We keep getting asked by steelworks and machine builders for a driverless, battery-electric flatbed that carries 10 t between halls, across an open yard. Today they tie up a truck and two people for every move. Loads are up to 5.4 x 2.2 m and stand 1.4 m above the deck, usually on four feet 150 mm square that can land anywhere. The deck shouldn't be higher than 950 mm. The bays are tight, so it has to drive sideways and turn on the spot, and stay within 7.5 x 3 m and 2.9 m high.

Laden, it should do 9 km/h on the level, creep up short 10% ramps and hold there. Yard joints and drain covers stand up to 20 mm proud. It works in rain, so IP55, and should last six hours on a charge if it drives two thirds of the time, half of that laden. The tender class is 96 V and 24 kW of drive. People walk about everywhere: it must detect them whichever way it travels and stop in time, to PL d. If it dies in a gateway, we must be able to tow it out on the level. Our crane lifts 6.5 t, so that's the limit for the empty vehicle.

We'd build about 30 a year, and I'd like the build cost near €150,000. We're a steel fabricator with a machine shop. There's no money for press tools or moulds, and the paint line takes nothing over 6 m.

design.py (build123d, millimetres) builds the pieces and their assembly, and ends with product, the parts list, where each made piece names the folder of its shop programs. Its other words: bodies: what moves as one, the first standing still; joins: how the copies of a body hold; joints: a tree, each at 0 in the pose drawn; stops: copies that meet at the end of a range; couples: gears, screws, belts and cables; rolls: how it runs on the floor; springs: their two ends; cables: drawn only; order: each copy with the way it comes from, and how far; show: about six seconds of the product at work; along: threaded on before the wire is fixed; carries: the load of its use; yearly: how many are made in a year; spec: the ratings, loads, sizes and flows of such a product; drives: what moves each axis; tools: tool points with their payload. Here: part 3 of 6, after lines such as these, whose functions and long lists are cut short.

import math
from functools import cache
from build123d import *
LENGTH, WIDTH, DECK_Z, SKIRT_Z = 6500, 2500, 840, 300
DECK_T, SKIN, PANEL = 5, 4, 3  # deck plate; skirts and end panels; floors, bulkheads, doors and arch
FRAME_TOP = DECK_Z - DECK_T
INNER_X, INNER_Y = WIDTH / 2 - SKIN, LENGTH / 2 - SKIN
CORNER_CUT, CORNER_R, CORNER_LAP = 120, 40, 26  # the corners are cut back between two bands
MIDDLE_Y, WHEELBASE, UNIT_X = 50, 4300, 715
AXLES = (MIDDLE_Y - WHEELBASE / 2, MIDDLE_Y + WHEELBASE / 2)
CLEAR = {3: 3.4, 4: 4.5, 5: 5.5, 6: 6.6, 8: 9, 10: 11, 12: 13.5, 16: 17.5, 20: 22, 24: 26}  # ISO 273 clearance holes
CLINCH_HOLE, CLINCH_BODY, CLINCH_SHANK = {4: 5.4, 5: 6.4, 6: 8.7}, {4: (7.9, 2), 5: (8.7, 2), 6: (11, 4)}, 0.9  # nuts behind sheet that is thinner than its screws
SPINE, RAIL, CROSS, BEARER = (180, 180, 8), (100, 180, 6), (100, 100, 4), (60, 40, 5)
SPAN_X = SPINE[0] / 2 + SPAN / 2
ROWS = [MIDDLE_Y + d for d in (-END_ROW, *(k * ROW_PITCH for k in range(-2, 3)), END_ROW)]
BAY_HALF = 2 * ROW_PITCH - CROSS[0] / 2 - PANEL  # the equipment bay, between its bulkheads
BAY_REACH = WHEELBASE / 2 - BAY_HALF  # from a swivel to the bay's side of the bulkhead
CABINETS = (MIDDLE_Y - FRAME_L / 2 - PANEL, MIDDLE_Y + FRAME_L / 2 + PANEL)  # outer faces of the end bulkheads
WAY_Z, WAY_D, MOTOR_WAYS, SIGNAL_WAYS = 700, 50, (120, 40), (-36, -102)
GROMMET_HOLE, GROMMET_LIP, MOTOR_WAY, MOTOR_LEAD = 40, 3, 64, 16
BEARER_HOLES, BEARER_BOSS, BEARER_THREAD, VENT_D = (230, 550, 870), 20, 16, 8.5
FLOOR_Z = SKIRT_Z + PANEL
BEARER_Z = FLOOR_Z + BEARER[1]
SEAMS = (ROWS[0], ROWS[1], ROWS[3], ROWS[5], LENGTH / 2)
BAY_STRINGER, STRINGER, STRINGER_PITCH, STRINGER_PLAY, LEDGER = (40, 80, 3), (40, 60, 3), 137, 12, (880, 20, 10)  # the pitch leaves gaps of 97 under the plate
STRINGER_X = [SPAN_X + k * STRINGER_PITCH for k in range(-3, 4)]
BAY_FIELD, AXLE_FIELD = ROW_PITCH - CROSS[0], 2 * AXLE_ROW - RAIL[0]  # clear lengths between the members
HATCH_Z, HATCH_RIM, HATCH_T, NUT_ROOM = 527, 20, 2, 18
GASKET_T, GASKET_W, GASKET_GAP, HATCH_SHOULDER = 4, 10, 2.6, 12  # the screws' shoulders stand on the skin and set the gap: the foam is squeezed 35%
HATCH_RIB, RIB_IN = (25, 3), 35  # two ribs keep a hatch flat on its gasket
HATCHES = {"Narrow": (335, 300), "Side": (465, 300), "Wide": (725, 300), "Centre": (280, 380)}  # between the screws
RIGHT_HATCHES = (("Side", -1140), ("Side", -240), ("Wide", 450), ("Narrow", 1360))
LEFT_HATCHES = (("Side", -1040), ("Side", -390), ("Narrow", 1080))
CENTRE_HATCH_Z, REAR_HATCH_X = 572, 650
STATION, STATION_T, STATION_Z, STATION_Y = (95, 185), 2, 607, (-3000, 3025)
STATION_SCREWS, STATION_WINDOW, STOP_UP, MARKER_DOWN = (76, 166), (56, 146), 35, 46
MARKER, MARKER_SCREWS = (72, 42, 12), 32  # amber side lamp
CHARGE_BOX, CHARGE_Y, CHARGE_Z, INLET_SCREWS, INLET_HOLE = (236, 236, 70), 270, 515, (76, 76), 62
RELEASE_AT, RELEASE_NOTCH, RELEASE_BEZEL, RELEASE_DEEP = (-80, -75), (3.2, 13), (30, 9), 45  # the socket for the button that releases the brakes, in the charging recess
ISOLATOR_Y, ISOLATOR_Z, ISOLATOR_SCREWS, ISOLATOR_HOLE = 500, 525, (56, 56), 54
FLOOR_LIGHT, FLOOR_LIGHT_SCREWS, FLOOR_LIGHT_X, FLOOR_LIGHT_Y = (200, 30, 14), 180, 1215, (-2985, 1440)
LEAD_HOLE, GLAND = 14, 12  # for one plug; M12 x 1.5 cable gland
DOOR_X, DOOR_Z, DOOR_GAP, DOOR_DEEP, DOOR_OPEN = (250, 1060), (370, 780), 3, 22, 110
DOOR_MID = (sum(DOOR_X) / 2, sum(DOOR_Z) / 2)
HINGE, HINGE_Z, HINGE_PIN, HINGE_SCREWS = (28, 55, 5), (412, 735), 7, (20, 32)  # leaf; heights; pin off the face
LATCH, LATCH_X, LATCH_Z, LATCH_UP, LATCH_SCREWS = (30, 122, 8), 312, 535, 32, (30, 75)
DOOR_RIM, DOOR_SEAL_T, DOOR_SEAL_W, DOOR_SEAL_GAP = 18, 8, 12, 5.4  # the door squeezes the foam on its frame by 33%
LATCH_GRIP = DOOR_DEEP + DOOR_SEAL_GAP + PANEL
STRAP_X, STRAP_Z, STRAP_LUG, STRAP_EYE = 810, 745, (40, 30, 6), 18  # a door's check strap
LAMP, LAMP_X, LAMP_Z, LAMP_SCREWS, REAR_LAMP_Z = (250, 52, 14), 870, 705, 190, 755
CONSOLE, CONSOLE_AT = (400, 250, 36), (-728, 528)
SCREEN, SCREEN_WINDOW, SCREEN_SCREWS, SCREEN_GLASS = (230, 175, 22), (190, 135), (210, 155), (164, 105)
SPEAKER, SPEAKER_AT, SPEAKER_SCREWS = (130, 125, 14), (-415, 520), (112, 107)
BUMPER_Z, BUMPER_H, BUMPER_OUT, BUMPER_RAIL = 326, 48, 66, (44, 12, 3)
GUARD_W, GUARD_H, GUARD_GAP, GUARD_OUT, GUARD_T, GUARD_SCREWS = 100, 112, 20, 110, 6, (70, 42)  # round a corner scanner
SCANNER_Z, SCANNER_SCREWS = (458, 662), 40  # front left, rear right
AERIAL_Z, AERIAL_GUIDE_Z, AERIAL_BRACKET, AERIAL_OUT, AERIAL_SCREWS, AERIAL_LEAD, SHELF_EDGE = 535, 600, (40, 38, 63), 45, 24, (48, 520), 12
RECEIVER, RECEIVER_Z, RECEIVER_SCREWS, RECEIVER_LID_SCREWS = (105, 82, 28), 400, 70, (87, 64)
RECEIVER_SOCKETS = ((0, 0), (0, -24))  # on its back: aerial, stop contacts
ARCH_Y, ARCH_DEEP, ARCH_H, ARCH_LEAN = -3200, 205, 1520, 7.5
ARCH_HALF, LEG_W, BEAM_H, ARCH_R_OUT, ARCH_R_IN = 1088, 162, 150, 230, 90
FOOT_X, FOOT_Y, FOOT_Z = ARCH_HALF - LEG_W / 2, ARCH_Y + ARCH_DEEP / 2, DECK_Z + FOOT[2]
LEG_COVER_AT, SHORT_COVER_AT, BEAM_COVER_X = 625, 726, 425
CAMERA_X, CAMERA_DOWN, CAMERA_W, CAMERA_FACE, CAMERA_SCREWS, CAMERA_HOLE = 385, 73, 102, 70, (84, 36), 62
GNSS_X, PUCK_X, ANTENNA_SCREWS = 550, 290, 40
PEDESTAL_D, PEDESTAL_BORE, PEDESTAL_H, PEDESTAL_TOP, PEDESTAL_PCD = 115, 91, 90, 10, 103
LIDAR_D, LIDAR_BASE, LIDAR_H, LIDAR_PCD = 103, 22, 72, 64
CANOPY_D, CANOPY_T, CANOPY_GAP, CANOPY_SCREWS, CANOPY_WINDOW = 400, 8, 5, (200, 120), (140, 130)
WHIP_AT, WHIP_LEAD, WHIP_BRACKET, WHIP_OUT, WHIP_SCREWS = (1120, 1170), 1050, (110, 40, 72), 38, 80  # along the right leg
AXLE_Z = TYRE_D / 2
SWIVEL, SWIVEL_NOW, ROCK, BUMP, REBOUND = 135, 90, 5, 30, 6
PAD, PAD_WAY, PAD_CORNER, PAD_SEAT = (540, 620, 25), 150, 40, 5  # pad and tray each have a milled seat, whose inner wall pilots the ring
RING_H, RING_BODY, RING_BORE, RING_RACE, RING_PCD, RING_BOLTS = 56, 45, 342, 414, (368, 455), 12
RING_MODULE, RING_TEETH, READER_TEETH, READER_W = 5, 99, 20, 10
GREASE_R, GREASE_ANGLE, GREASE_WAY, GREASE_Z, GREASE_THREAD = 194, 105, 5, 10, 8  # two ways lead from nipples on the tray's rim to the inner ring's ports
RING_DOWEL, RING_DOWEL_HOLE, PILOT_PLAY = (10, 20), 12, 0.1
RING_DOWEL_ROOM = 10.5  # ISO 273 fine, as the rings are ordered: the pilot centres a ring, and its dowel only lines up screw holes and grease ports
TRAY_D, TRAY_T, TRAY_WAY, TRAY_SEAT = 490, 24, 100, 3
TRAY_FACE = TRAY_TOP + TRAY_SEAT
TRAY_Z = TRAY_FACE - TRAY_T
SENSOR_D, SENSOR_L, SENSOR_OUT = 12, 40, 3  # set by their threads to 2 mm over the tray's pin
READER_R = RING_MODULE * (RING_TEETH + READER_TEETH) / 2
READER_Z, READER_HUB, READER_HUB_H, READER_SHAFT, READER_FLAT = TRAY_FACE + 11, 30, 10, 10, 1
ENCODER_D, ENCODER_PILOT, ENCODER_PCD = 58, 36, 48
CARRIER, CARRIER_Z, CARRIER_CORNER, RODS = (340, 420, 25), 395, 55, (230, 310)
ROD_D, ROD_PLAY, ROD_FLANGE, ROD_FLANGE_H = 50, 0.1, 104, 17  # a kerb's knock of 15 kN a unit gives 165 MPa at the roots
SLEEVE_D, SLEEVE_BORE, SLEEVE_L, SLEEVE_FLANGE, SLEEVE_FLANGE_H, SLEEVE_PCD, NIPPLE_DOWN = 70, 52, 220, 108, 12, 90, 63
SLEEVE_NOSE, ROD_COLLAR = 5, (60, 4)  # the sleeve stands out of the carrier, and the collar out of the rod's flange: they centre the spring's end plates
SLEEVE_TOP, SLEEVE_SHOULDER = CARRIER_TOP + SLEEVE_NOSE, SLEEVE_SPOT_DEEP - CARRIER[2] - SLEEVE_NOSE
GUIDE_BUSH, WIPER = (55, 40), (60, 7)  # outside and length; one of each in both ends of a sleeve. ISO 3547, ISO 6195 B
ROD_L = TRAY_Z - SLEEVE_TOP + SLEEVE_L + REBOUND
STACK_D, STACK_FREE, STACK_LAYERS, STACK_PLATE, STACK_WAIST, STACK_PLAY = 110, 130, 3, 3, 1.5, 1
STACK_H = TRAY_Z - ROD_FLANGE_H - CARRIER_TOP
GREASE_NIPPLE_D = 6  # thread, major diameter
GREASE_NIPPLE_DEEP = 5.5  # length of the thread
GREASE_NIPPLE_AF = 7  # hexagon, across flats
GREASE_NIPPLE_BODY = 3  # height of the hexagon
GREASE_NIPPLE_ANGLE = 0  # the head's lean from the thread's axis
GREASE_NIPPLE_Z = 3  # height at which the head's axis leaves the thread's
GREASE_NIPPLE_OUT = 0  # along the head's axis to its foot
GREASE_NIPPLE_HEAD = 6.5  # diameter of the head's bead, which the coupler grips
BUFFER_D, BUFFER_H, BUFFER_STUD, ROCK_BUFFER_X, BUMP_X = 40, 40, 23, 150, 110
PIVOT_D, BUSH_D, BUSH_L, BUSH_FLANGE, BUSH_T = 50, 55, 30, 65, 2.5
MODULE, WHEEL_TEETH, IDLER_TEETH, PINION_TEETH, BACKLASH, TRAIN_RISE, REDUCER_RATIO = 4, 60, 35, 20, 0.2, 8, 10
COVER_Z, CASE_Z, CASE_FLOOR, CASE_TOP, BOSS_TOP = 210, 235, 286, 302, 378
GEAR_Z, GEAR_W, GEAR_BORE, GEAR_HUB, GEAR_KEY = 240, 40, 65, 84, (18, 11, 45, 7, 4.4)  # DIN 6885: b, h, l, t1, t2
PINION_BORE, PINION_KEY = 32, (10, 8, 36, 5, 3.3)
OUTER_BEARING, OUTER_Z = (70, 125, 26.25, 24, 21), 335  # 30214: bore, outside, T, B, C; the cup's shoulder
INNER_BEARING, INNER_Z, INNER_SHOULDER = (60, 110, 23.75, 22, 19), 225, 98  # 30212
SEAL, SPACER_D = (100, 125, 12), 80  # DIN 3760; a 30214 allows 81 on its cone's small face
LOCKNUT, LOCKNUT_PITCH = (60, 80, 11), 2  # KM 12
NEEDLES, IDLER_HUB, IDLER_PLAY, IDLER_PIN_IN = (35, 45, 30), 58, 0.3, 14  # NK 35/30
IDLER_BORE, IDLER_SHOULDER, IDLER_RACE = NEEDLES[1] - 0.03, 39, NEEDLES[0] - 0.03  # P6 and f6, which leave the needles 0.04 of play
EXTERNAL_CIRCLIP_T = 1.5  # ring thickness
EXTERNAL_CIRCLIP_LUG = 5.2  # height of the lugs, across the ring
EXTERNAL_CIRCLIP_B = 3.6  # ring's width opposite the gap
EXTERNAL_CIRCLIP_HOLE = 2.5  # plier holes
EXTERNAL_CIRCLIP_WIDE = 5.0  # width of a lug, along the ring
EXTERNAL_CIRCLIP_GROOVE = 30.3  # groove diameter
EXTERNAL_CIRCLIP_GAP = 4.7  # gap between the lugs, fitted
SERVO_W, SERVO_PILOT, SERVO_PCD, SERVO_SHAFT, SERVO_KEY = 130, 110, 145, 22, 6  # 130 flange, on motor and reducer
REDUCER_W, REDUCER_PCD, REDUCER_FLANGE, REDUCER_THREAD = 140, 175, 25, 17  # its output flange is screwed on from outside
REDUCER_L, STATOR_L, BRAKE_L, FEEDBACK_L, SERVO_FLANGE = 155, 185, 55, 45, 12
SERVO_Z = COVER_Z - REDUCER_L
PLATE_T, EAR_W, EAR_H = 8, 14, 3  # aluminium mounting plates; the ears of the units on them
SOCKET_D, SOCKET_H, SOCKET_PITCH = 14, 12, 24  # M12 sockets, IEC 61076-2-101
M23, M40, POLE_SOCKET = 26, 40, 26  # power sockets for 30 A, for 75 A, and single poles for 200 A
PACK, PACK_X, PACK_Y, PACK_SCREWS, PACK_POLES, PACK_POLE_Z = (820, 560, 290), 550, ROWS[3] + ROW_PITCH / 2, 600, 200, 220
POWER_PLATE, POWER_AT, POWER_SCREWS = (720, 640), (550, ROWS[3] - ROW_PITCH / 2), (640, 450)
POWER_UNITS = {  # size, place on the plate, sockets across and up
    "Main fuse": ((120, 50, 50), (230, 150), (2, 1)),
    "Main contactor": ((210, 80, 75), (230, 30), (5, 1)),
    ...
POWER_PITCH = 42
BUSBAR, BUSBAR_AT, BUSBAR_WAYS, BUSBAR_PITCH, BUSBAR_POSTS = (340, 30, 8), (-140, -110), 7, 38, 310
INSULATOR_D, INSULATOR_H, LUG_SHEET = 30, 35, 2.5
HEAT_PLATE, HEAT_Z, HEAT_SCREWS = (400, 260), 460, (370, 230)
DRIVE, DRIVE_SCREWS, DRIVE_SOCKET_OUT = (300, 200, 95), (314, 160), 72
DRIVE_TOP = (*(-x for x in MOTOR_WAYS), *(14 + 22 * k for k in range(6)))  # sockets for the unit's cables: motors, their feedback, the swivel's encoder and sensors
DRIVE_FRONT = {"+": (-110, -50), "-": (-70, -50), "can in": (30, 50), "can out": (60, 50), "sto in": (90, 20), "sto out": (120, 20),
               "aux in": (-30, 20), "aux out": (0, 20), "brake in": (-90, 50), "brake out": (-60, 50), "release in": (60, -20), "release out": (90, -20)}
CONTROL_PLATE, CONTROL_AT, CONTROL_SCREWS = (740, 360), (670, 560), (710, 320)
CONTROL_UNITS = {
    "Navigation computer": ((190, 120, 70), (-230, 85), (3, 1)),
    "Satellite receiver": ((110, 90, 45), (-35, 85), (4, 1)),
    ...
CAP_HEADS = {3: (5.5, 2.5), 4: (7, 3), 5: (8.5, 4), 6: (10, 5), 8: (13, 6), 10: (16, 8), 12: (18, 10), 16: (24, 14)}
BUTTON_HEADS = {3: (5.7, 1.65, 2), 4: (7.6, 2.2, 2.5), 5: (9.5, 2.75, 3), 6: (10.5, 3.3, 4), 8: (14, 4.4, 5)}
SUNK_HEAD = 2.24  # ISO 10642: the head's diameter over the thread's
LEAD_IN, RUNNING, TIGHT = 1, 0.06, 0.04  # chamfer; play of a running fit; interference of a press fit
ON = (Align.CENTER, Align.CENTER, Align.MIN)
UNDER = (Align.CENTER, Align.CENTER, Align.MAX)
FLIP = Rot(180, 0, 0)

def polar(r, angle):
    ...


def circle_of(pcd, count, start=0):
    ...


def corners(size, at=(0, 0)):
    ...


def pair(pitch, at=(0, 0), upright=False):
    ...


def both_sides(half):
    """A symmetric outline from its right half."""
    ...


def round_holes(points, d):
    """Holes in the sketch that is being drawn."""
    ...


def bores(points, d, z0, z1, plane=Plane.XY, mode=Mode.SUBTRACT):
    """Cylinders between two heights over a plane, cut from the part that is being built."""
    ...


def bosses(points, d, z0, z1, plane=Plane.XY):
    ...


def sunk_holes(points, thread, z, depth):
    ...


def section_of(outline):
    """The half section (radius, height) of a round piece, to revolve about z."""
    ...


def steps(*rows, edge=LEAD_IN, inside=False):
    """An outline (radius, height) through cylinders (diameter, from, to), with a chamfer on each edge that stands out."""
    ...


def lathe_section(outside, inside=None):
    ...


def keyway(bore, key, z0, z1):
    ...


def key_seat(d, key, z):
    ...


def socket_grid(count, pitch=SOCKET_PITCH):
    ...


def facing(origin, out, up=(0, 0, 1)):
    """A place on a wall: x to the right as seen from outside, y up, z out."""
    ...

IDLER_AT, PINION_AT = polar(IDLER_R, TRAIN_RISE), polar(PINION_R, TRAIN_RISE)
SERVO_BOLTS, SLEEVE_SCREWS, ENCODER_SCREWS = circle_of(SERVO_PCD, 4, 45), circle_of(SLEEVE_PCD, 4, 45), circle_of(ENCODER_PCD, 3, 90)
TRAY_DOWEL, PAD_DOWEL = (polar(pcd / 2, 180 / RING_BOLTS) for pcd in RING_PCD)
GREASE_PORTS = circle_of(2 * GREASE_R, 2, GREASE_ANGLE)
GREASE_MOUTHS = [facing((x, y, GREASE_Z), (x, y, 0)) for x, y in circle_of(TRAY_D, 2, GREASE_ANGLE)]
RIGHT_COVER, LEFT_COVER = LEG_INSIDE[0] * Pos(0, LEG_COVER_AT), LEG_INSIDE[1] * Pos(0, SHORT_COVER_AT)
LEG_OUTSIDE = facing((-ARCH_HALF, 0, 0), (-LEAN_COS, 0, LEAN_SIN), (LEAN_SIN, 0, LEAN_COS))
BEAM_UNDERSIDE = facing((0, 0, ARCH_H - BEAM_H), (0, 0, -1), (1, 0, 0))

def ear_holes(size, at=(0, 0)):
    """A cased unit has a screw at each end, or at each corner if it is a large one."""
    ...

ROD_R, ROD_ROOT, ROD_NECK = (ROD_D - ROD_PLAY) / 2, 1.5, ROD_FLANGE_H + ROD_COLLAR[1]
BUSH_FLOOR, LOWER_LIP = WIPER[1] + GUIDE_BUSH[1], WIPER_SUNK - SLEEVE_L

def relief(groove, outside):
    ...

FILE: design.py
def make_slewing_inner_ring():
    with BuildPart() as ring:
        bosses([(0, 0)], RING_RACE - 3, 0, RING_BODY)
        with Locations((0, 0, RING_H / 2)):
            Torus(RING_RACE / 2, 10)  # the row of balls
        bores([(0, 0)], RING_BORE, 0, RING_BODY)
        bores(circle_of(RING_PCD[0], RING_BOLTS), CLEAR[12], 0, RING_BODY)
        bores(circle_of(RING_PCD[0], RING_BOLTS), 20, RING_BODY - 13, RING_BODY)
        bores([TRAY_DOWEL], RING_DOWEL_ROOM, 0, RING_DOWEL_HOLE)
        bores(GREASE_PORTS, GREASE_WAY, 0, RING_H / 2 + GREASE_WAY)
        for mouth in GREASE_MOUTHS:
            bores([(0, RING_H / 2 - GREASE_Z)], GREASE_WAY - 1, GREASE_R - TRAY_D / 2, 0, Plane(mouth))  # on to the raceway
    return ring.part

def make_swivel_encoder():
    with BuildPart() as encoder:
        bosses([(0, 0)], ENCODER_D, -50, 0)
        bosses([(0, 0)], ENCODER_PILOT, 0, 10)
        bores([(0, 0)], READER_SHAFT + RUNNING, -30, 10)
        bores(ENCODER_SCREWS, 3, -6, 0)
        bosses([(0, -40)], SOCKET_D, 0, -ENCODER_D / 2 - SOCKET_H, Plane.XZ)
    return encoder.part


def make_encoder_shaft():
    with BuildPart() as shaft:
        bosses([(0, 0)], READER_SHAFT, -30, 30)
        with Locations((READER_SHAFT - READER_FLAT, 0, 30)):
            Box(READER_SHAFT, READER_SHAFT, 16, align=UNDER, mode=Mode.SUBTRACT)  # the set screw's flat
    return shaft.part


def make_proximity_sensor():
    with BuildPart() as sensor:
        bosses([(0, 0)], SENSOR_D, 0, SENSOR_L)
        with BuildSketch(Plane.XY.offset(SENSOR_OUT + PAD[2])):
            RegularPolygon(17 / 2, 6, major_radius=False)  # its locknut
        extrude(amount=4)
    return sensor.part


def make_spring_stack():
    """Layers of rubber between steel rings, as they bulge under the empty vehicle."""
    inner, outer, pitch = (SLEEVE_D + STACK_PLAY) / 2, STACK_D / 2, (STACK_H - STACK_PLATE) / STACK_LAYERS
    with BuildPart() as stack:
        with BuildSketch(Plane.XZ):
            for k in range(STACK_LAYERS + 1):
                bore = inner if k < STACK_LAYERS else (ROD_COLLAR[0] + STACK_PLAY) / 2
                with Locations((bore, k * pitch)):
                    Rectangle(outer - bore, STACK_PLATE, align=(Align.MIN, Align.MIN))
            for k in range(STACK_LAYERS):
                low, high = k * pitch + STACK_PLATE, (k + 1) * pitch
                with BuildLine():
                    sides = [SagittaArc((r + way * STACK_WAIST, low), (r + way * STACK_WAIST, high), way * STACK_WAIST) for r, way in ((inner, 1), (outer, -1))]
                    for end in (0, 1):
                        Line(sides[0] @ end, sides[1] @ end)
                make_face()
        revolve(axis=Axis.Z)
    return stack.part


def make_guide_bush():
    outside, length = GUIDE_BUSH
    with BuildPart() as bush:
        revolve(lathe_section(steps((outside, -length, 0), edge=0.5), steps((ROD_D, -length, 0), edge=0.5, inside=True)), Axis.Z)
    return bush.part


def make_rod_wiper():
    r, high = WIPER[0] / 2, WIPER[1]
    with BuildPart() as wiper:
        revolve(section_of([(r, 0), (r - 1.5, 0), (r - 1.5, 3 - high), (ROD_R + 1, 0), (ROD_R, 0), (ROD_R + 1.5, -high), (r - 0.5, -high), (r, 0.5 - high)]), Axis.Z)
    return wiper.part


def make_rubber_buffer():
    with BuildPart() as buffer:
        bosses([(0, 0)], BUFFER_D, 0, BUFFER_H)
        bosses([(0, 0)], 8, -BUFFER_STUD, 0)
    return buffer.part


def make_pivot_bush():
    with BuildPart() as bush:
        revolve(lathe_section([(BUSH_D / 2 - 0.4, -BUSH_L), (BUSH_D / 2, 1 - BUSH_L), (BUSH_D / 2, 0), (BUSH_FLANGE / 2, 0), (BUSH_FLANGE / 2, BUSH_T)], steps((PIVOT_D, -BUSH_L, BUSH_T), edge=0.5, inside=True)), Axis.Z)
    return bush.part


def raceway(size, z):
    """Radius of a taper roller bearing's outer raceway, z from the cup's back."""
    return 0.412 * size[1] + z * math.tan(math.radians(15))


def bearing_cup(size):
    _, outside, _, _, width = size
    with BuildPart() as cup:
        revolve(section_of([(raceway(size, 0), 0), (outside / 2 - 1.5, 0), (outside / 2, 1.5), (outside / 2, width), (raceway(size, width), width)]), Axis.Z)
    return cup.part


def bearing_cone(size):
    """The inner ring with its row of rollers."""
    bore, _, total, width, cup_width = size
    front, rib = total - width, bore / 2 + 10
    rollers = [(raceway(size, z) - 0.03, z) for z in (front + 2, cup_width - 0.5)]
    with BuildPart() as cone:
        revolve(section_of([(bore / 2, front), (rib - 3, front), (rib - 3, front + 2), *rollers, (rib, cup_width + 1.5), (rib, total), (bore / 2 + 2, total), (bore / 2, total - 2)]), Axis.Z)
    return cone.part


def make_outer_cup():
    return bearing_cup(OUTER_BEARING)


def make_outer_cone():
    return bearing_cone(OUTER_BEARING)


def make_inner_cup():
    return bearing_cup(INNER_BEARING)


def make_inner_cone():
    return bearing_cone(INNER_BEARING)


def make_hub_seal():
    r0, r1, w = SEAL[0] / 2, SEAL[1] / 2, SEAL[2]
    with BuildPart() as seal:
        revolve(section_of([(r1, 0), (r1, w - 1), (r1 - 1, w), (r1 - 3, w), (r1 - 3, 3), (r0 + 4, 3), (r0 + 4, w - 1), (r0 + 2.5, w - 1), (r0, w - 3.5), (r0 + 2.5, 3), (r0 + 2.5, 0)]), Axis.Z)
    return seal.part


def make_locknut():
    bore, outside, high = LOCKNUT
    with BuildPart() as nut:
        with BuildSketch():
            Circle(outside / 2)
            round_holes([(0, 0)], bore)
            with PolarLocations(outside / 2, 4):
                Rectangle(6, 7, mode=Mode.SUBTRACT)
        extrude(amount=high)
    return nut.part


def make_needle_ring():
    bore, outside, wide = NEEDLES
    with BuildPart() as ring:
        revolve(lathe_section(steps((outside, -wide / 2, wide / 2), edge=0.3), [(bore / 2 + 1, -wide / 2), (bore / 2 + 1, 2 - wide / 2), (bore / 2 + 3, 2 - wide / 2), (bore / 2 + 3, wide / 2 - 2), (bore / 2 + 1, wide / 2 - 2), (bore / 2 + 1, wide / 2)]), Axis.Z)
    return ring.part


def make_needle_row():
    bore, _, wide = NEEDLES
    with BuildPart() as row:
        bosses([(0, 0)], bore + 6 - RUNNING, 2.1 - wide / 2, wide / 2 - 2.1)
        bores([(0, 0)], IDLER_RACE, -wide, wide)
    return row.part


def parallel_key(size):
    with BuildPart() as key:
        with BuildSketch(Plane.YZ):
            SlotOverall(size[2], size[0], rotation=90)
        extrude(amount=size[1])
    return key.part


def make_gear_key():
    return parallel_key(GEAR_KEY)


def make_pinion_key():
    return parallel_key(PINION_KEY)


def make_external_circlip_ring():
    inner = EXTERNAL_CIRCLIP_GROOVE / 2  # it sits on the groove's floor
    across = EXTERNAL_CIRCLIP_GAP / 2 + EXTERNAL_CIRCLIP_WIDE / 2  # from the middle to a plier hole
    with BuildPart() as ring:
        with BuildSketch() as flat:
            with Locations((0, 0.2 * EXTERNAL_CIRCLIP_B)):
                Circle(inner + 0.8 * EXTERNAL_CIRCLIP_B)  # off centre: the ring thins towards its lugs
            with Locations((-across, -0.6 * inner), (across, -0.6 * inner)):
                Rectangle(EXTERNAL_CIRCLIP_WIDE, inner + EXTERNAL_CIRCLIP_LUG, align=(Align.CENTER, Align.MAX))
            Circle(inner + EXTERNAL_CIRCLIP_LUG, mode=Mode.INTERSECT)
            Circle(inner, mode=Mode.SUBTRACT)
            Rectangle(EXTERNAL_CIRCLIP_GAP, inner + 2 * EXTERNAL_CIRCLIP_LUG, align=(Align.CENTER, Align.MAX), mode=Mode.SUBTRACT)
            fillet(flat.vertices(), 0.15 * EXTERNAL_CIRCLIP_B)
            down = math.sqrt((inner + EXTERNAL_CIRCLIP_LUG - EXTERNAL_CIRCLIP_HOLE) ** 2 - across**2)
            with Locations((-across, -down), (across, -down)):
                Circle(EXTERNAL_CIRCLIP_HOLE / 2, mode=Mode.SUBTRACT)  # for the pliers
        extrude(amount=EXTERNAL_CIRCLIP_T)
    return ring.part


def servo_section(z, corner, width=SERVO_W):
    with BuildSketch(Plane.XY.offset(z)) as section:
        Rectangle(width, width)
        chamfer(section.vertices(), corner)
    return section.sketch


def make_reducer_housing():
    """Its output face lies on z = 0."""
    with BuildPart() as housing:
        extrude(servo_section(-REDUCER_FLANGE, 6, REDUCER_W), REDUCER_FLANGE)
        bosses([(0, 0)], SERVO_W - 6, 35 - REDUCER_L, -REDUCER_FLANGE)
        extrude(servo_section(-REDUCER_L, 17), 35)
        bosses([(0, 0)], SERVO_PILOT, 0, 4)
        bores([(0, 0)], 90, -85, -35)  # room of the planet carrier
        bores([(0, 0)], 40 + RUNNING, -35, 4)
        bores([(0, 0)], 50 + RUNNING, -REDUCER_L, -85)
        bores([(0, 0)], SERVO_PILOT, -REDUCER_L, 6 - REDUCER_L)
        bores(circle_of(REDUCER_PCD, 4, 45), CLEAR[8], -REDUCER_FLANGE, 0)
        bores(SERVO_BOLTS, 8, -REDUCER_L, 18 - REDUCER_L)
    return housing.part


def make_reducer_output():
    shoulder = GEAR_Z - COVER_Z
    with BuildPart() as output:
        revolve(lathe_section(steps((88, -84, -35.1), (40, -35.1, shoulder), (PINION_BORE, shoulder, shoulder + GEAR_W + 4.5))), Axis.Z)
        relief((EXTERNAL_CIRCLIP_GROOVE, shoulder + GEAR_W, shoulder + GEAR_W + EXTERNAL_CIRCLIP_T + 0.1), PINION_BORE)
        bores([(0, 0)], 13, -84, -55)
        key_seat(PINION_BORE, PINION_KEY, shoulder + GEAR_W / 2)
    return output.part


def make_reducer_input():
    with BuildPart() as sun:
        revolve(lathe_section(steps((50, 10 - REDUCER_L, -85), (12, -85, -56))), Axis.Z)
        bores([(0, 0)], SERVO_SHAFT, -REDUCER_L, 57 - REDUCER_L)
        keyway(SERVO_SHAFT, (SERVO_KEY, 0, 0, 0, 2.8), -REDUCER_L, 57 - REDUCER_L)
    return sun.part


def make_servo_stator():
    """Its flange's face lies on z = 0."""
    with BuildPart() as stator:
        extrude(servo_section(-SERVO_FLANGE, 6), SERVO_FLANGE)
        extrude(servo_section(-STATOR_L, 42), STATOR_L - SERVO_FLANGE)
        bosses([(0, 0)], SERVO_PILOT, 0, 5)
        bores(SERVO_BOLTS, CLEAR[8], -SERVO_FLANGE, 0)
        bores([(0, 0)], 71, 20 - STATOR_L, -30)
        bores([(0, 0)], 25 + RUNNING, -STATOR_L, 5)
        servo_plug(25 - STATOR_L)
    return stator.part


def servo_plug(z):
    """An angled M40 socket on top of the motor, which points to the flange."""
    with Locations((0, SERVO_W / 2 - 2, z)):
        Box(M40 + 4, M40 + 14, M40 + 4, align=(Align.CENTER, Align.MIN, Align.CENTER))
    bosses([(0, SERVO_W / 2 + M40 / 2 + 10)], M40, z, z + 40)


def make_servo_rotor():
    with BuildPart() as rotor:
        revolve(lathe_section(steps((25, -STATOR_L - BRAKE_L - 15, 20.1 - STATOR_L), (70, 20.1 - STATOR_L, -30.1), (25, -30.1, 5), (SERVO_SHAFT, 5, 55))), Axis.Z)
        with Locations((SERVO_SHAFT / 2, 0, 32)):
            Box(5, SERVO_KEY, 36)
    return rotor.part


def make_servo_brake():
    with BuildPart() as brake:
        extrude(servo_section(-STATOR_L - BRAKE_L, 42), BRAKE_L)
        bores([(0, 0)], 26, -STATOR_L - BRAKE_L, -STATOR_L)
    return brake.part


def make_servo_encoder():
    end = -STATOR_L - BRAKE_L
    with BuildPart() as encoder:
        bosses([(0, 0)], SERVO_W - 8, end - FEEDBACK_L, end)
        fillet(encoder.edges().sort_by(Axis.Z)[0], 8)
        bores([(0, 0)], 26, end - 16, end)
        bosses([(0, end - FEEDBACK_L / 2)], 20, -SERVO_W / 2 + 8, -SERVO_W / 2 - 16, Plane.XZ)
    return encoder.part


def make_case_plug():
    with BuildPart() as plug:
        bosses([(0, 0)], 12, -12, 0)
        bosses([(0, 0)], 17, 0, 3)
        hexagon_socket(6, 3, 7)
    return plug.part


def make_breather():
    with BuildPart() as breather:
        bosses([(0, 0)], 12, -12, 0)
        with BuildSketch():
            RegularPolygon(17 / 2, 6, major_radius=False)
        extrude(amount=6)
        bosses([(0, 0)], 16, 6, 14)
        bores([(0, 0)], 4, -12, 11)
    return breather.part


# ================================================================ bought fittings (each on its wall at z = 0)
def hexagon_socket(across, top, depth):
    with BuildSketch(Plane.XY.offset(top)) as socket:
        RegularPolygon(across / 2, 6, major_radius=False)
    extrude(socket.sketch, -depth, mode=Mode.SUBTRACT)


@cache
def make_screw(standard, d, length):
    tip = [(0, -length), (d / 2 - 0.1 * d, -length), (d / 2, 0.1 * d - length)]
    if standard == "ISO10642":
        head, top, key, deep = [(d / 2, (1 - SUNK_HEAD) * d / 2), (SUNK_HEAD * d / 2, 0)], 0, BUTTON_HEADS[d][2], 0.4 * d
    elif standard == "ISO7380":
        across, top, key = BUTTON_HEADS[d]
        head, deep = [(d / 2, 0), (across / 2, 0), (across / 2, 0.15 * top), (0.43 * across, 0.55 * top), (0.3 * across, top)], 0.6 * top
    elif standard == "ISO4017":
        head, top = [(d / 2, 0)], 0
    elif standard == "PANEL":
        shoulder = GASKET_GAP + HATCH_T
        head, top, key, deep = [(d / 2, 0), (HATCH_SHOULDER / 2, 0), (HATCH_SHOULDER / 2, shoulder), (12, shoulder), (12, shoulder + 3), (10, shoulder + 5)], shoulder + 5, 5, 3
    else:
        across, key = CAP_HEADS[d]
        head, top, deep = [(d / 2, 0), (across / 2, 0), (across / 2, 0.9 * d), (across / 2 - 0.1 * d, d)], d, 0.55 * d
    with BuildPart() as screw:
        revolve(section_of([*tip, *head, (0, top)]), Axis.Z)
        if standard == "ISO4017":
            with BuildSketch():
                RegularPolygon(0.75 * d, 6, major_radius=False)
            extrude(amount=0.625 * d)
        else:
            hexagon_socket(key, top, deep)
    return screw.part


def make_set_screw():
    with BuildPart() as screw:
        revolve(lathe_section(steps((4, (READER_SHAFT - READER_HUB) / 2, 0), edge=0.45)), Axis.Z)
        hexagon_socket(2, 0, 3)
    return screw.part


def make_dowel(d, length):
    with BuildPart() as dowel:
        revolve(lathe_section(steps((d, 0, length))), Axis.Z)
    return dowel.part


def make_ring(bore, outside, length):
    """A spacer sleeve, washer or shim."""
    with BuildPart() as ring:
        bosses([(0, 0)], outside, 0, length)
        bores([(0, 0)], bore, 0, length)
    return ring.part


def make_panel_nut(thread, across, high):
    with BuildPart() as nut:
        with BuildSketch():
            RegularPolygon(across / 2, 6, major_radius=False)
            round_holes([(0, 0)], thread)
        extrude(amount=high)
    return nut.part


def make_standoff(thread, across, high, stud):
    """A post with a stud below and a tapped hole above."""
    with BuildPart() as post:
        with BuildSketch():
            RegularPolygon(across / 2, 6, major_radius=False)
        extrude(amount=high)
        bosses([(0, 0)], thread, -stud, 0)
        bores([(0, 0)], thread, high - 2.2 * thread, high)
    return post.part


def make_plate_nut():
    with BuildPart() as nut:
        add(make_panel_nut(6, 10, 5.2))
        bosses([(0, 0)], 9.4, 5.2, 7)
        bores([(0, 0)], 6, 0, 7)
    return nut.part


def make_cable_gland():
    with BuildPart() as gland:
        add(make_panel_nut(GLAND, 15, 3.5))
        revolve(section_of([(3, -8), (GLAND / 2, -8), (GLAND / 2, 5.5), (8.4, 5.5), (8.4, 16), (GLAND / 2, 22), (3, 22)]), Axis.Z)
    return gland.part


def make_grommet(hole, bore, wall):
    r0, r1, lip = bore / 2, hole / 2, GROMMET_LIP
    with BuildPart() as grommet:
        revolve(section_of([(r0, -wall - lip), (r1, -wall - lip), (r1 + 1.5, -wall), (r1, -wall), (r1, 0), (r1 + 4, 0), (r1 + 3, lip), (r0, lip)]), Axis.Z)
    return grommet.part


def make_hole_plug():
    r = LEAD_HOLE / 2
    with BuildPart() as plug:
        revolve(section_of([(0, -SKIN - 3), (r - 0.5, -SKIN - 3), (r + 0.8, -SKIN), (r, -SKIN), (r, 0), (r + 2, 0), (r + 1, 1.5), (0, 2)]), Axis.Z)
    return plug.part


def make_clinch_nut(thread):
    across, high = CLINCH_BODY[thread]
    with BuildPart() as nut:
        bosses([(0, 0)], across, 0, high)
        bosses([(0, 0)], CLINCH_HOLE[thread], -CLINCH_SHANK, 0)
        bores([(0, 0)], thread, -CLINCH_SHANK, high)
    return nut.part


def make_grease_nipple_nipple():
    lean = math.radians(GREASE_NIPPLE_ANGLE)
    along = (math.sin(lean), 0, math.cos(lean))
    with BuildPart() as nipple:
        Cylinder(GREASE_NIPPLE_D / 2, GREASE_NIPPLE_DEEP, align=(Align.CENTER, Align.CENTER, Align.MAX))
        chamfer(nipple.edges().group_by(Axis.Z)[0], 0.6)
        with BuildSketch():
            RegularPolygon(GREASE_NIPPLE_AF / 2, 6, major_radius=False, rotation=30)  # a flat faces +x
        extrude(amount=GREASE_NIPPLE_BODY)
        with BuildSketch(Plane(origin=(0, 0, GREASE_NIPPLE_Z), x_dir=(along[2], 0, -along[0]), z_dir=(0, -1, 0))):  # half the head
            f = GREASE_NIPPLE_OUT
            Polygon((0, 0), (3, 0), (3, f), (2.45, f + 1.4), (2.45, f + 2.8), (GREASE_NIPPLE_HEAD / 2, f + 3.8), (GREASE_NIPPLE_HEAD / 2, f + 4.9), (1.6, f + 7.5), (0, f + 7.5), align=None)
        revolve(axis=Axis((0, 0, GREASE_NIPPLE_Z), along))
        with Locations(Plane(origin=(0, 0, GREASE_NIPPLE_Z), x_dir=(along[2], 0, -along[0]), z_dir=along).offset(GREASE_NIPPLE_OUT + 7.5)):
            Cylinder(1, 1, mode=Mode.SUBTRACT)
            with Locations((0, 0, -0.9)):
                Sphere(0.9)  # the ball that closes it
        with Locations((0, 0, -GREASE_NIPPLE_DEEP)):
            Cylinder(1.25, GREASE_NIPPLE_DEEP + GREASE_NIPPLE_Z, align=(Align.CENTER, Align.CENTER, Align.MIN), mode=Mode.SUBTRACT)
    return nipple.part


def lens(size, screws):
    """An oval lamp that two screws hold from behind; its socket goes through the wall."""
    with BuildPart() as lamp:
        with BuildSketch():
            SlotOverall(size[0], size[1])
        extrude(amount=size[2])
        fillet(lamp.edges().group_by(Axis.Z)[-1], size[2] / 2)
        bores(pair(screws), 4, 0, 8)
        bosses([(0, 0)], LEAD_HOLE - 2, -SOCKET_H, 0)
    return lamp.part


def make_signal_lamp():
    length, high, deep = LAMP
    with BuildPart() as lamp:
        add(lens(LAMP, LAMP_SCREWS))
        with BuildSketch(Plane.XY.offset(deep)):
            SlotOverall(length - 28, high - 28)  # the light guide runs round the middle
            SlotOverall(length - 44, high - 44, mode=Mode.SUBTRACT)
        extrude(amount=2)
    return lamp.part


def make_marker_lamp():
    return lens(MARKER, MARKER_SCREWS)


def make_floor_light():
    with BuildPart() as light:
        Box(FLOOR_LIGHT[1], FLOOR_LIGHT[0], FLOOR_LIGHT[2], align=ON)
        chamfer(light.edges().group_by(Axis.Z)[-1], 2)
        bores(pair(FLOOR_LIGHT_SCREWS, upright=True), CLEAR[3], 0, FLOOR_LIGHT[2])
        bosses([(0, 0)], LEAD_HOLE - 2, -SOCKET_H, 0)
    return light.part


def make_stop_body():
    with BuildPart() as body:
        bosses([(0, 0)], 29.5, 0, 11)
        bosses([(0, 0)], 22, -13, 0)
        bores([(0, 0)], 18.2, 5, 11)
    return body.part


def make_stop_head():
    with BuildPart() as head:
        bosses([(0, 0)], 40, 20, 39)
        fillet(head.edges().sort_by(Axis.Z)[-1], 9)
        bosses([(0, 0)], 18, 10, 20)
    return head.part


def make_stop_contacts():
    with BuildPart() as contacts:
        with Locations((0, 0, -13)):
            Box(29.5, 29.5, 6, align=UNDER)
            with GridLocations(10, 0, 2, 1):
                Box(9.7, 38, 34, align=UNDER)
    return contacts.part


def make_push_button():
    with BuildPart() as button:
        revolve(section_of([(0, -34), (8, -34), (8, -16), (11, -16), (11, 0), (15, 0), (15, 9), (13.5, 11), (11, 11), (11, 15), (10, 16), (0, 16)]), Axis.Z)
    return button.part


def make_selector_switch():
    with BuildPart() as switch:
        add(make_push_button())
        with BuildSketch(Plane.XY.offset(16)):
            SlotOverall(18, 7, rotation=90)
        extrude(amount=12)
    return switch.part


def make_release_socket():
    with BuildPart() as body:
        bosses([(0, 0)], RELEASE_BEZEL[0], 0, RELEASE_BEZEL[1])
        chamfer(body.edges().sort_by(Axis.Z)[-1], 1.5)
        bosses([(0, 0)], 22, -16, 0)
        Box(RELEASE_NOTCH[0] - 0.2, RELEASE_NOTCH[1] - 0.3, 1.6, align=(Align.CENTER, Align.MIN, Align.MAX))  # its lug sits in the hole's notch
        bosses([(0, 0)], 18, SOCKET_H - RELEASE_DEEP, -16)
        bosses([(0, 0)], SOCKET_D, -RELEASE_DEEP, SOCKET_H - RELEASE_DEEP)
        bores([(0, 0)], 16, -4, RELEASE_BEZEL[1])
        bosses(circle_of(8, 4), 2, -4, 5)  # its pins
    return body.part


def make_touchscreen():
    w, h, deep = SCREEN
    with BuildPart() as screen:
        with BuildSketch():
            RectangleRounded(w, h, 6)
        extrude(amount=deep)
        chamfer(screen.edges().group_by(Axis.Z)[-1], 3)
        with Locations((0, 0, deep)):
            Box(w - 24, h - 24, 0.8, align=UNDER, mode=Mode.SUBTRACT)  # the bezel's inlay
            Box(*(size + 2 for size in SCREEN_GLASS), 3, align=UNDER, mode=Mode.SUBTRACT)
        Box(SCREEN_WINDOW[0] - 4, SCREEN_WINDOW[1] - 4, 30, align=UNDER)
        bosses([(0, 0)], SOCKET_D, -30 - SOCKET_H, -30)
        bores(corners(SCREEN_SCREWS), 4, 0, 9)
    return screen.part


def make_screen_glass():
    with BuildPart() as glass:
        with Locations((0, 0, SCREEN[2] - 3)):
            Box(*SCREEN_GLASS, 2, align=ON)
    return glass.part


def make_loudspeaker():
    w, h, deep = SPEAKER
    with BuildPart() as speaker:
        with BuildSketch():
            RectangleRounded(w, h, 5)
            round_holes(corners(SPEAKER_SCREWS), CLEAR[4])
        extrude(amount=deep)
        with Locations((0, 0, deep)):
            with GridLocations(0, 14, 1, 7):
                Box(w - 34, 6, 5, align=UNDER, mode=Mode.SUBTRACT)  # louvres
        bosses([(0, 0)], CAMERA_HOLE - 4, -35, 0)
    return speaker.part


def hinge_leaf(side):
    """About the pin's foot on the wall. The fixed leaf (side 1) has the outer knuckles and the pin."""
    w, h, t = HINGE
    knuckles = [(-h / 2, -h / 6 - 0.1), (h / 6 + 0.1, h / 2)] if side == 1 else [(-h / 6, h / 6)]
    along = Plane.XZ
    with BuildPart() as leaf:
        with Locations((side * (w + HINGE_PIN) / 2, 0, 0)):
            Box(w - HINGE_PIN, h, t, align=ON)
        for y0, y1 in knuckles:
            bosses([(0, HINGE_PIN)], 2 * HINGE_PIN - 1, y0, y1, along)
            with Locations((side * (HINGE_PIN + 2) / 2, (y0 + y1) / 2, 1)):
                Box(HINGE_PIN - 2 + 1, y1 - y0, t - 1, align=ON)
        if side == 1:
            Box(2 * (HINGE_PIN + 6), h / 3 + 0.2, t, align=ON, mode=Mode.SUBTRACT)
        else:
            with Locations(Pos(0, 0, HINGE_PIN) * Rot(0, -DOOR_OPEN, 0) * Pos(1, 0, -HINGE_PIN)):
                Box(HINGE_PIN + 2, h / 3, HINGE_PIN, align=(Align.MIN, Align.CENTER, Align.MIN))  # the heel that stops the door
        bores([(0, HINGE_PIN)], 5 + RUNNING * (side < 0), -h / 2, h / 2, along, Mode.ADD if side == 1 else Mode.SUBTRACT)
        sunk_holes(pair(HINGE_SCREWS[1], (side * HINGE_SCREWS[0], 0), upright=True), 5, t, t)
    return leaf.part


def make_fixed_leaf():
    return hinge_leaf(1)


def make_door_leaf():
    return hinge_leaf(-1)


def make_latch_housing():
    w, h, t = LATCH
    with BuildPart() as housing:
        with BuildSketch():
            with Locations((0, LATCH_UP)):
                RectangleRounded(w, h, 4)
        extrude(amount=t)
        bosses([(0, 0)], 22, -LATCH_GRIP, 0)
        bores([(0, 0)], 10 + RUNNING, -LATCH_GRIP, t)
        bores([(0, up) for up in LATCH_SCREWS], 4, 0, t - 1)
    return housing.part


def make_latch_handle():
    w, h, t = LATCH
    with BuildPart() as handle:
        with BuildSketch(Plane.XY.offset(t + 0.1)):
            with Locations((0, LATCH_UP + 4)):
                RectangleRounded(w - 10, h - 24, 5)
        extrude(amount=6)
        bosses([(0, 0)], 10, -LATCH_GRIP - 0.1, t + 1)
        with Locations((0, 0, -LATCH_GRIP)):
            Box(7, 7, 5, align=UNDER)
    return handle.part


def make_latch_cam():
    r, face, hub = 10, -LATCH_GRIP - 0.1, 12
    tip = LATCH_X - DOOR_X[0] - DOOR_RIM + 6  # the centre of its round end
    with BuildPart() as cam:
        with BuildSketch(Plane.XY.offset(face)):
            SlotCenterPoint((tip / 2, 0), (tip, 0), 2 * r)
            Rectangle(7, 7, mode=Mode.SUBTRACT)
        extrude(amount=-4)
        with BuildSketch(Plane.YZ.offset(tip)) as ramps:  # along both sides and round the end: they draw the door onto its seal
            with Locations((0, face)):
                for s in (-1, 1):
                    Polygon(*[(3 * s, 0), ((r + 0.5) * s, -3.4), ((r + 0.5) * s, 0)][::s], align=None)
        extrude(ramps.sketch, tip - hub, dir=(-1, 0, 0), mode=Mode.SUBTRACT)
        revolve(ramps.sketch.faces().sort_by(Axis.Y)[0], Axis((tip, 0, 0), (0, 0, 1)), 180, mode=Mode.SUBTRACT)
    return cam.part


def make_safety_edge():
    h, deep, wall = BUMPER_RAIL
    nose = [(BUMPER_H / 2, deep), (BUMPER_H / 2, deep + 12), (BUMPER_H / 2 - 10, BUMPER_OUT)]
    foot = [(h / 2 - wall, wall + 2.5), (h / 2 - wall, deep - wall), (h / 2 - 8, deep - wall), (h / 2 - 8, deep)]
    with BuildPart() as edge:
        with BuildSketch(Plane.YZ) as section:
            Polygon(*both_sides(foot + nose), align=None)
            fillet(section.vertices().group_by(Axis.Y)[-1], 12)
            with Locations((0, (deep + BUMPER_OUT) / 2)):
                SlotOverall(BUMPER_OUT - deep - 12, 22, rotation=90, mode=Mode.SUBTRACT)
        extrude(amount=WIDTH / 2, both=True)
        with Locations(*[(s * (WIDTH / 2 - 4), 0, (deep + BUMPER_OUT) / 2) for s in (-1, 1)]):
            Box(8, 24, BUMPER_OUT - deep - 11)  # end plugs
        for s in (-1, 1):
            bosses(pair(30, (0, (deep + BUMPER_OUT) / 2), upright=True), 7, s * WIDTH / 2, s * (WIDTH / 2 + 1.5), Plane.YZ)  # heads of their screws
    return edge.part


def scanner(outline):
    with BuildPart() as body:
        revolve(section_of(outline), Axis.Z)
        bores(pair(SCANNER_SCREWS), 4, 0, 9)
        bosses([(0, 16)], SOCKET_D, 0, -34 - SOCKET_H, Plane.XZ)
    return body.part


def make_dome_scanner():
    return scanner([(0, 0), (34, 0), (34, 24), *[(x, 32 + z) for x, z in (polar(32, a) for a in range(0, 90, 10))], (0, 64)])


def make_ring_scanner():
    return scanner([(0, 0), (34, 0), (34, 26), (42, 30), (44, 84), (40, 88), (0, 88)])


def aerial(outline):
    """A rod aerial with an M12 stud and its coaxial socket below."""
    with BuildPart() as rod:
        revolve(section_of([(0, -12), (6, -12), (6, 0), *outline]), Axis.Z)
    return rod.part


def make_stub_aerial():
    return aerial([(15, 0), (15, 6), (6, 14), (5, 183), (3, 185), (0, 185)])


def make_whip_aerial():
    return aerial([(20, 0), (20, 8), (5, 30), (2, 34), (2, 80), (5, 84), (5, 104), (1.5, 108), (1.5, 425), (3.5, 427), (3.5, 437), (0, 438)])


def make_remote_receiver():
    with BuildPart() as box:
        Box(*RECEIVER, align=ON)
        fillet(box.edges().filter_by(Axis.Z), 8)
        fillet(box.edges().group_by(Axis.Z)[-1], 3)
        bores(corners(RECEIVER_LID_SCREWS), 7.5, RECEIVER[2] - 3, RECEIVER[2])
        bosses(corners(RECEIVER_LID_SCREWS), 6, RECEIVER[2] - 3, RECEIVER[2] - 1)  # heads of its lid's screws
        bores(pair(RECEIVER_SCREWS), 4, 0, 9)
        bosses(RECEIVER_SOCKETS, LEAD_HOLE - 2, -SOCKET_H, 0)
    return box.part


def make_charging_inlet():
    with BuildPart() as inlet:
        with BuildSketch():
            RectangleRounded(92, 92, 8)
            round_holes(corners(INLET_SCREWS), CLEAR[4])
        extrude(amount=4)
        bosses([(0, 0)], 76, 4, 40)
        bores([(0, 0)], 64, 14, 40)
        bosses(pair(30), 12, 14, 34)
        bosses([(0, 0)], INLET_HOLE - 2, -20, 0)
        bosses(pair(30), 22, -35, -20)
    return inlet.part


def make_isolator():
    with BuildPart() as switch:
        with BuildSketch():
            RectangleRounded(70, 70, 8)
            round_holes(corners(ISOLATOR_SCREWS), CLEAR[4])
        extrude(amount=4)
        bosses([(0, 0)], 48, 4, 10)
        with Locations((0, 0, 10)):
            Box(12, 48, 14, align=ON)
        bosses([(0, 0)], ISOLATOR_HOLE - 1, -40, 0)
        bosses(pair(28, upright=True), 20, -55, -40)
    return switch.part


def make_camera():
    with BuildPart() as camera:
        with BuildSketch() as face:
            Rectangle(CAMERA_W, CAMERA_W)
            chamfer(face.vertices(), 24)
            round_holes(corners(CAMERA_SCREWS), CLEAR[3])
        extrude(amount=6)
        with BuildSketch(Plane.XY.offset(6)):
            RectangleRounded(CAMERA_FACE, CAMERA_FACE, 8)
        extrude(amount=2)
        bosses(corners((CAMERA_FACE - 12, CAMERA_FACE - 12)), 5.5, 8, 10)  # heads of its own four screws
        revolve(section_of([(0, -50), (29, -50), (29, 0), (33, 0), (33, 14), (30, 14), (26, 9), (12, 9), (10, 12), (0, 13)]), Axis.Z)
        bosses([(0, 0)], SOCKET_D, -50 - SOCKET_H, -50)
    return camera.part


def antenna(outline):
    with BuildPart() as body:
        revolve(section_of([(0, -SOCKET_H), (6, -SOCKET_H), (6, 0), *outline]), Axis.Z)
        bores(pair(ANTENNA_SCREWS, upright=True), 5, 0, 10)
    return body.part


def make_satellite_antenna():
    return antenna([(28, 0), (28, 22), (52, 34), (58, 48), (81, 52), (81, 57), *[(x, 55 + 0.22 * z) for x, z in (polar(78, a) for a in range(15, 90, 15))], (0, 72)])


def make_radio_antenna():
    return antenna([(75, 0), (75, 20), (72, 26), (64, 30), (0, 32)])


def make_lidar_base():
    with BuildPart() as base:
        bosses([(0, 0)], LIDAR_D + 4, 0, LIDAR_BASE)
        chamfer(base.edges().sort_by(Axis.Z)[-1], 2)
        bosses([(0, 0)], SOCKET_D, -SOCKET_H - PEDESTAL_TOP, 0)
        bores(circle_of(LIDAR_PCD, 3), 5, 0, 12)
    return base.part


def make_lidar_head():
    with BuildPart() as head:
        bosses([(0, 0)], LIDAR_D, LIDAR_BASE, LIDAR_H)
        bores(circle_of(LIDAR_PCD, 3), 5, LIDAR_H - 12, LIDAR_H)
    return head.part


def eared_box(size, ears):
    """A cased unit on a base plate with screw holes."""
    w, h, deep = size
    with BuildSketch() as base:
        RectangleRounded(w + 2 * EAR_W, h, 4)
        round_holes(ears, CLEAR[4])
    extrude(base.sketch, EAR_H)
    with BuildSketch() as case:
        RectangleRounded(w, h, 6)
    extrude(case.sketch, deep)


def make_cased_unit(name):
    size, _, count = (POWER_UNITS | CONTROL_UNITS)[name]
    with BuildPart() as unit:
        eared_box(size, ear_holes(size))
        if name in POWER_UNITS:
            bosses(socket_grid(count, POWER_PITCH), 24, size[2], size[2] + SOCKET_H)
        else:
            bosses(socket_grid(count), SOCKET_D, size[2], size[2] + SOCKET_H)
        if name == "Distributor":
            bosses(socket_grid(count)[:1], M23, size[2], size[2] + SOCKET_H)  # its inlet
    return unit.part


def make_servo_drive():
    w, h, deep = DRIVE
    with BuildPart() as drive:
        eared_box(DRIVE, corners(DRIVE_SCREWS))
        for x in DRIVE_TOP:
            bosses([(x, DRIVE_SOCKET_OUT)], M40 if -x in MOTOR_WAYS else SOCKET_D, -h / 2, -h / 2 - SOCKET_H, Plane.XZ)
        bosses(list(DRIVE_FRONT.values()), SOCKET_D + 4, deep, deep + SOCKET_H)
        bosses([DRIVE_FRONT[pole] for pole in "+-"], POLE_SOCKET, deep, deep + SOCKET_H)
    return drive.part


def make_battery_pack():
    w, length, h = PACK
    with BuildPart() as pack:
        with BuildSketch():
            RectangleRounded(w, PACK_SCREWS + 36, 8)
            round_holes([(x - PACK_X, s * PACK_SCREWS / 2) for x in BEARER_HOLES for s in (-1, 1)], CLEAR[8])
        extrude(amount=6)
        with BuildSketch():
            RectangleRounded(w, length, 12)
        extrude(amount=h)
        with Locations(*[Pos(x, 0, h + 12) * Rot(90, 0, 0) for x, _ in pair(w - 160)]):
            Torus(16, 5)  # lifting eyes
        bosses(pair(2 * PACK_POLES, (0, PACK_POLE_Z)), 32, length / 2, length / 2 + 25, Plane.XZ)
        bosses(pair(PACK_POLES, (0, PACK_POLE_Z)), SOCKET_D, length / 2, length / 2 + SOCKET_H, Plane.XZ)
    return pack.part

def make_cable_lug():
    with BuildPart() as lug:
        with BuildSketch():
            with Locations((0, 8)):
                SlotOverall(38, 22, rotation=90)
            round_holes([(0, 0)], 8.4)
        extrude(amount=LUG_SHEET)
        bosses([(0, 8)], 16, -20, -45, Plane.XZ)
    return lug.part


# ================================================================ where every copy stands
def on(places, points, z=0, turn=Pos()):
    """The points of a pattern, on each of the places."""
    return [place * Pos(x, y, z) * turn for place in places for x, y in points]


def shifted(places, z=0, turn=Pos()):
    return on(places, [(0, 0)], z, turn)


def about_z(angle):
    return Rot(0, 0, angle)


SIDES, TURN_OVER = (-1, 1), Rot(0, 180, 0)
SIDE_WALL = {s: facing((s * WIDTH / 2, 0, 0), (s, 0, 0)) for s in SIDES}
FRONT, REAR = (facing((0, s * LENGTH / 2, 0), (0, s, 0)) for s in SIDES)
on_side = lambda s, y, z: SIDE_WALL[s] * Pos(s * y, z)
outward = lambda s: about_z(90 - 90 * s)  # turns +x to the side s
QUARTERS = [(sx, sy) for sy in SIDES for sx in SIDES]  # front right, front left, rear right, rear left
CORNER_FACES = [facing((sx * (INNER_X - (CORNER_CUT - SKIN) / 2), sy * (INNER_Y - (CORNER_CUT - SKIN) / 2), 0), (sx, sy, 0)) for sx, sy in QUARTERS]
CORNER_TIPS = [Pos(sx * WIDTH / 2, sy * LENGTH / 2) * about_z(math.degrees(math.atan2(sy, sx)) - 45) for sx, sy in QUARTERS]
WELLS = [Pos(sx * UNIT_X, AXLES[sy > 0]) * outward(-sy) for sx, sy in QUARTERS]  # +y points to the bay
UNITS = shifted(WELLS, 0, about_z(SWIVEL_NOW))
PIVOTS = [unit * facing((0, 0, AXLE_Z), (0, -1, 0)) for unit in UNITS]
TRAINS = [unit * facing((0, 0, AXLE_Z), (s, 0, 0)) for unit in UNITS for s in (1, -1)]
HUBS = shifted(TRAINS, 0, about_z(TRAIN_RISE))
IDLERS = on(TRAINS, [IDLER_AT], 0, about_z(TRAIN_RISE))
PINIONS = on(TRAINS, [PINION_AT], 0, about_z(TRAIN_RISE + 180 / PINION_TEETH))
MOTORS = on(TRAINS, [PINION_AT], SERVO_Z)
ENCODERS = on(UNITS, [(0, -READER_R)], TRAY_FACE)
READERS = shifted(ENCODERS, READER_Z - TRAY_FACE, about_z(180 / READER_TEETH))
SLEEVES = [unit * Pos(x, y, SLEEVE_TOP) * outward(-x / abs(x)) for unit in UNITS for x, y in corners(RODS)]  # their nipples point inward
SLEEVE_ENDS = [sleeve * end for sleeve in SLEEVES for end in (Pos(), Pos(0, 0, LOWER_LIP) * FLIP)]
ROD_ENDS = on(UNITS, corners(RODS), TRAY_Z - ROD_L, FLIP)
HEAT_PLATES = [well * facing((0, BAY_REACH, HEAT_Z), (0, 1, 0)) for well in WELLS]
POWER = Pos(*POWER_AT, BEARER_Z)
CONTROL = facing((CONTROL_AT[0], CABINETS[0], CONTROL_AT[1]), (0, -1, 0))
CASED_UNITS = {name: plate * Pos(*at, PLATE_T) for plate, units in ((POWER, POWER_UNITS), (CONTROL, CONTROL_UNITS)) for name, (_, at, _) in units.items()}
PLATE_BOLTS = on(HEAT_PLATES, corners(HEAT_SCREWS)) + on([CONTROL], corners(CONTROL_SCREWS))
BUSBARS = on([POWER], [BUSBAR_AT], PLATE_T + INSULATOR_H)  # minus; plus is shared out by the branch fuses
BUS_WAYS = on(BUSBARS, socket_grid((BUSBAR_WAYS, 1), BUSBAR_PITCH), BUSBAR[2])
PACKS = [Pos(s * PACK_X, PACK_Y, BEARER_Z) for s in SIDES]
HATCH_PLACES = [(kind, on_side(s, y, HATCH_Z)) for s, row in zip(SIDES, (RIGHT_HATCHES, LEFT_HATCHES)) for kind, y in row]
HATCH_PLACES += [("Centre", end * Pos(0, CENTRE_HATCH_Z)) for end in (FRONT, REAR)] + [("Wide", REAR * Pos(s * REAR_HATCH_X, HATCH_Z)) for s in SIDES]
WHEEL_ARCHES = [on_side(sx, AXLES[sy > 0], 0) for sx, sy in QUARTERS]
STATIONS = [on_side(sx, STATION_Y[sy > 0], STATION_Z) for sx, sy in QUARTERS]
STOPS = on(STATIONS, [(0, STOP_UP)], STATION_T)
MARKERS = on(STATIONS, [(0, -MARKER_DOWN)], STATION_T, about_z(90))
HINGES = [FRONT * Pos(s * DOOR_X[1], z) * outward(s) for s in SIDES for z in HINGE_Z]
LATCHES = on([FRONT], pair(2 * LATCH_X, (0, LATCH_Z)))
LAMPS = on([FRONT], pair(2 * LAMP_X, (0, LAMP_Z))) + on([REAR], pair(2 * LAMP_X, (0, REAR_LAMP_Z)))
CONSOLE_FACE = FRONT * Pos(*CONSOLE_AT, -CONSOLE[2])
INLET = on_side(1, CHARGE_Y, CHARGE_Z) * Pos(0, 0, PANEL - SKIN - CHARGE_BOX[2])
RELEASE_PLACE = INLET * Pos(*RELEASE_AT)
ISOLATOR = on_side(1, ISOLATOR_Y, ISOLATOR_Z)
BUMPERS = on([FRONT, REAR], [(0, BUMPER_Z)])
GUARDS = [CORNER_FACES[k] * Pos(0, z) for k, z in zip((1, 2), SCANNER_Z)]
SCANNERS = on(GUARDS, [(0, GUARD_T - GUARD_H / 2)], GUARD_OUT, Rot(-90, 0, 0))
FLOOR_LIGHTS = [Pos(sx * FLOOR_LIGHT_X, FLOOR_LIGHT_Y[sy > 0], SKIRT_Z) * FLIP for sx, sy in QUARTERS]
ARCH = Pos(0, FOOT_Y, FOOT_Z)
CHEEK = facing((0, ARCH_Y, FOOT_Z), (0, -1, 0))
CAMERAS = on([CHEEK], pair(2 * CAMERA_X, (0, ARCH_H - CAMERA_DOWN)))
ANTENNAS = on([ARCH], [(-GNSS_X, 0), (GNSS_X, 0), (PUCK_X, 0)], ARCH_H)
LIDAR = ARCH * Pos(0, 0, ARCH_H + PEDESTAL_H)
CANOPY = ARCH * Pos(0, 0, ARCH_H - BEAM_H - CANOPY_GAP) * FLIP
LEG_COVERS = [ARCH * RIGHT_COVER, ARCH * LEFT_COVER]
BEAM_COVERS = on([ARCH * BEAM_UNDERSIDE], pair(2 * BEAM_COVER_X, upright=True))
WHIP_SHELVES = on([ARCH * LEG_OUTSIDE], [(0, at) for at in WHIP_AT])
AERIALS = [place * Rot(-90, 0, 0) for place in (CORNER_FACES[0] * Pos(0, AERIAL_Z, AERIAL_OUT), WHIP_SHELVES[0] * Pos(0, 0, WHIP_OUT))]
GLANDS = [CORNER_FACES[0] * Pos(*AERIAL_LEAD), *GUARDS, ARCH * LEG_OUTSIDE * Pos(0, WHIP_LEAD), ARCH * Pos(0, 0, ARCH_H)]
BULKHEADS = [facing((0, MIDDLE_Y + s * BAY_HALF, 0), (0, -s, 0)) for s in SIDES]
BEARERS = [Pos(0, y + s * pitch / 2, FLOOR_Z + BEARER[1] / 2) for y, pitch in ((POWER_AT[1], POWER_SCREWS[1]), (PACK_Y, PACK_SCREWS)) for s in SIDES]
DOORS = on([FRONT], pair(2 * DOOR_MID[0], (0, DOOR_MID[1])))
STRAP_LUGS = [FRONT * Pos(s * STRAP_X, z, -deep) * Rot(-90, 0, 0) for s in SIDES for z, deep in ((STRAP_Z, PANEL), (DOOR_Z[1] - DOOR_RIM, LATCH_GRIP))]  # on the door, on its frame
HINGE_HOLES = on(HINGES, corners((2 * HINGE_SCREWS[0], HINGE_SCREWS[1])))
hatch_holes = lambda hatches: [p for kind, place in hatches for p in on([place], corners(HATCHES[kind]))]
ribs_of = lambda kind: [hatch * about_z(90 * (HATCHES[kind][1] > HATCHES[kind][0]) + a) * Pos(0, min(HATCHES[kind]) / 2 - RIB_IN) * Rot(-90, 0, 0) for hatch in hatches_of(kind, GASKET_GAP) for a in (0, 180)]
deck_bay = lambda k: Pos(0, (SEAMS[k] + SEAMS[k + 1]) / 2, FRAME_TOP)
hatches_of = lambda kind, z: [place * Pos(0, 0, z) for k, place in HATCH_PLACES if k == kind]
stringers = lambda size, s, y, xs=STRINGER_X: [Pos(s * x, y, FRAME_TOP - size[1] / 2) * about_z(90) for x in xs]
cross_member = lambda s, row: f"Cross member-{len(ROWS) * (s > 0) + row + 1}"
axle_member = lambda k, d: f"Axle member-{2 * k + 1 + (d > 0)}"
ledger = lambda size, s, wall, way: Pos(s * SPAN_X, wall + way * LEDGER[1] / 2, FRAME_TOP - size[1] - LEDGER[2] / 2)

# Ledgers: the wall that each is welded to, and its place
LEDGERS = [(cross_member(s, row), ledger(BAY_STRINGER, s, ROWS[row] + d * CROSS[0] / 2, d)) for s in SIDES for row in (2, 3, 4) for d in SIDES]
LEDGERS += [(f"Bay bulkhead-{k + 1}", ledger(BAY_STRINGER, s, MIDDLE_Y + d * BAY_HALF, -d)) for s in SIDES for k, d in enumerate(SIDES)]
LEDGERS += [(axle_member(k, d), ledger(STRINGER, sx, AXLES[sy > 0] + d * AXLE_FIELD / 2, -d)) for k, (sx, sy) in enumerate(QUARTERS) for d in SIDES]
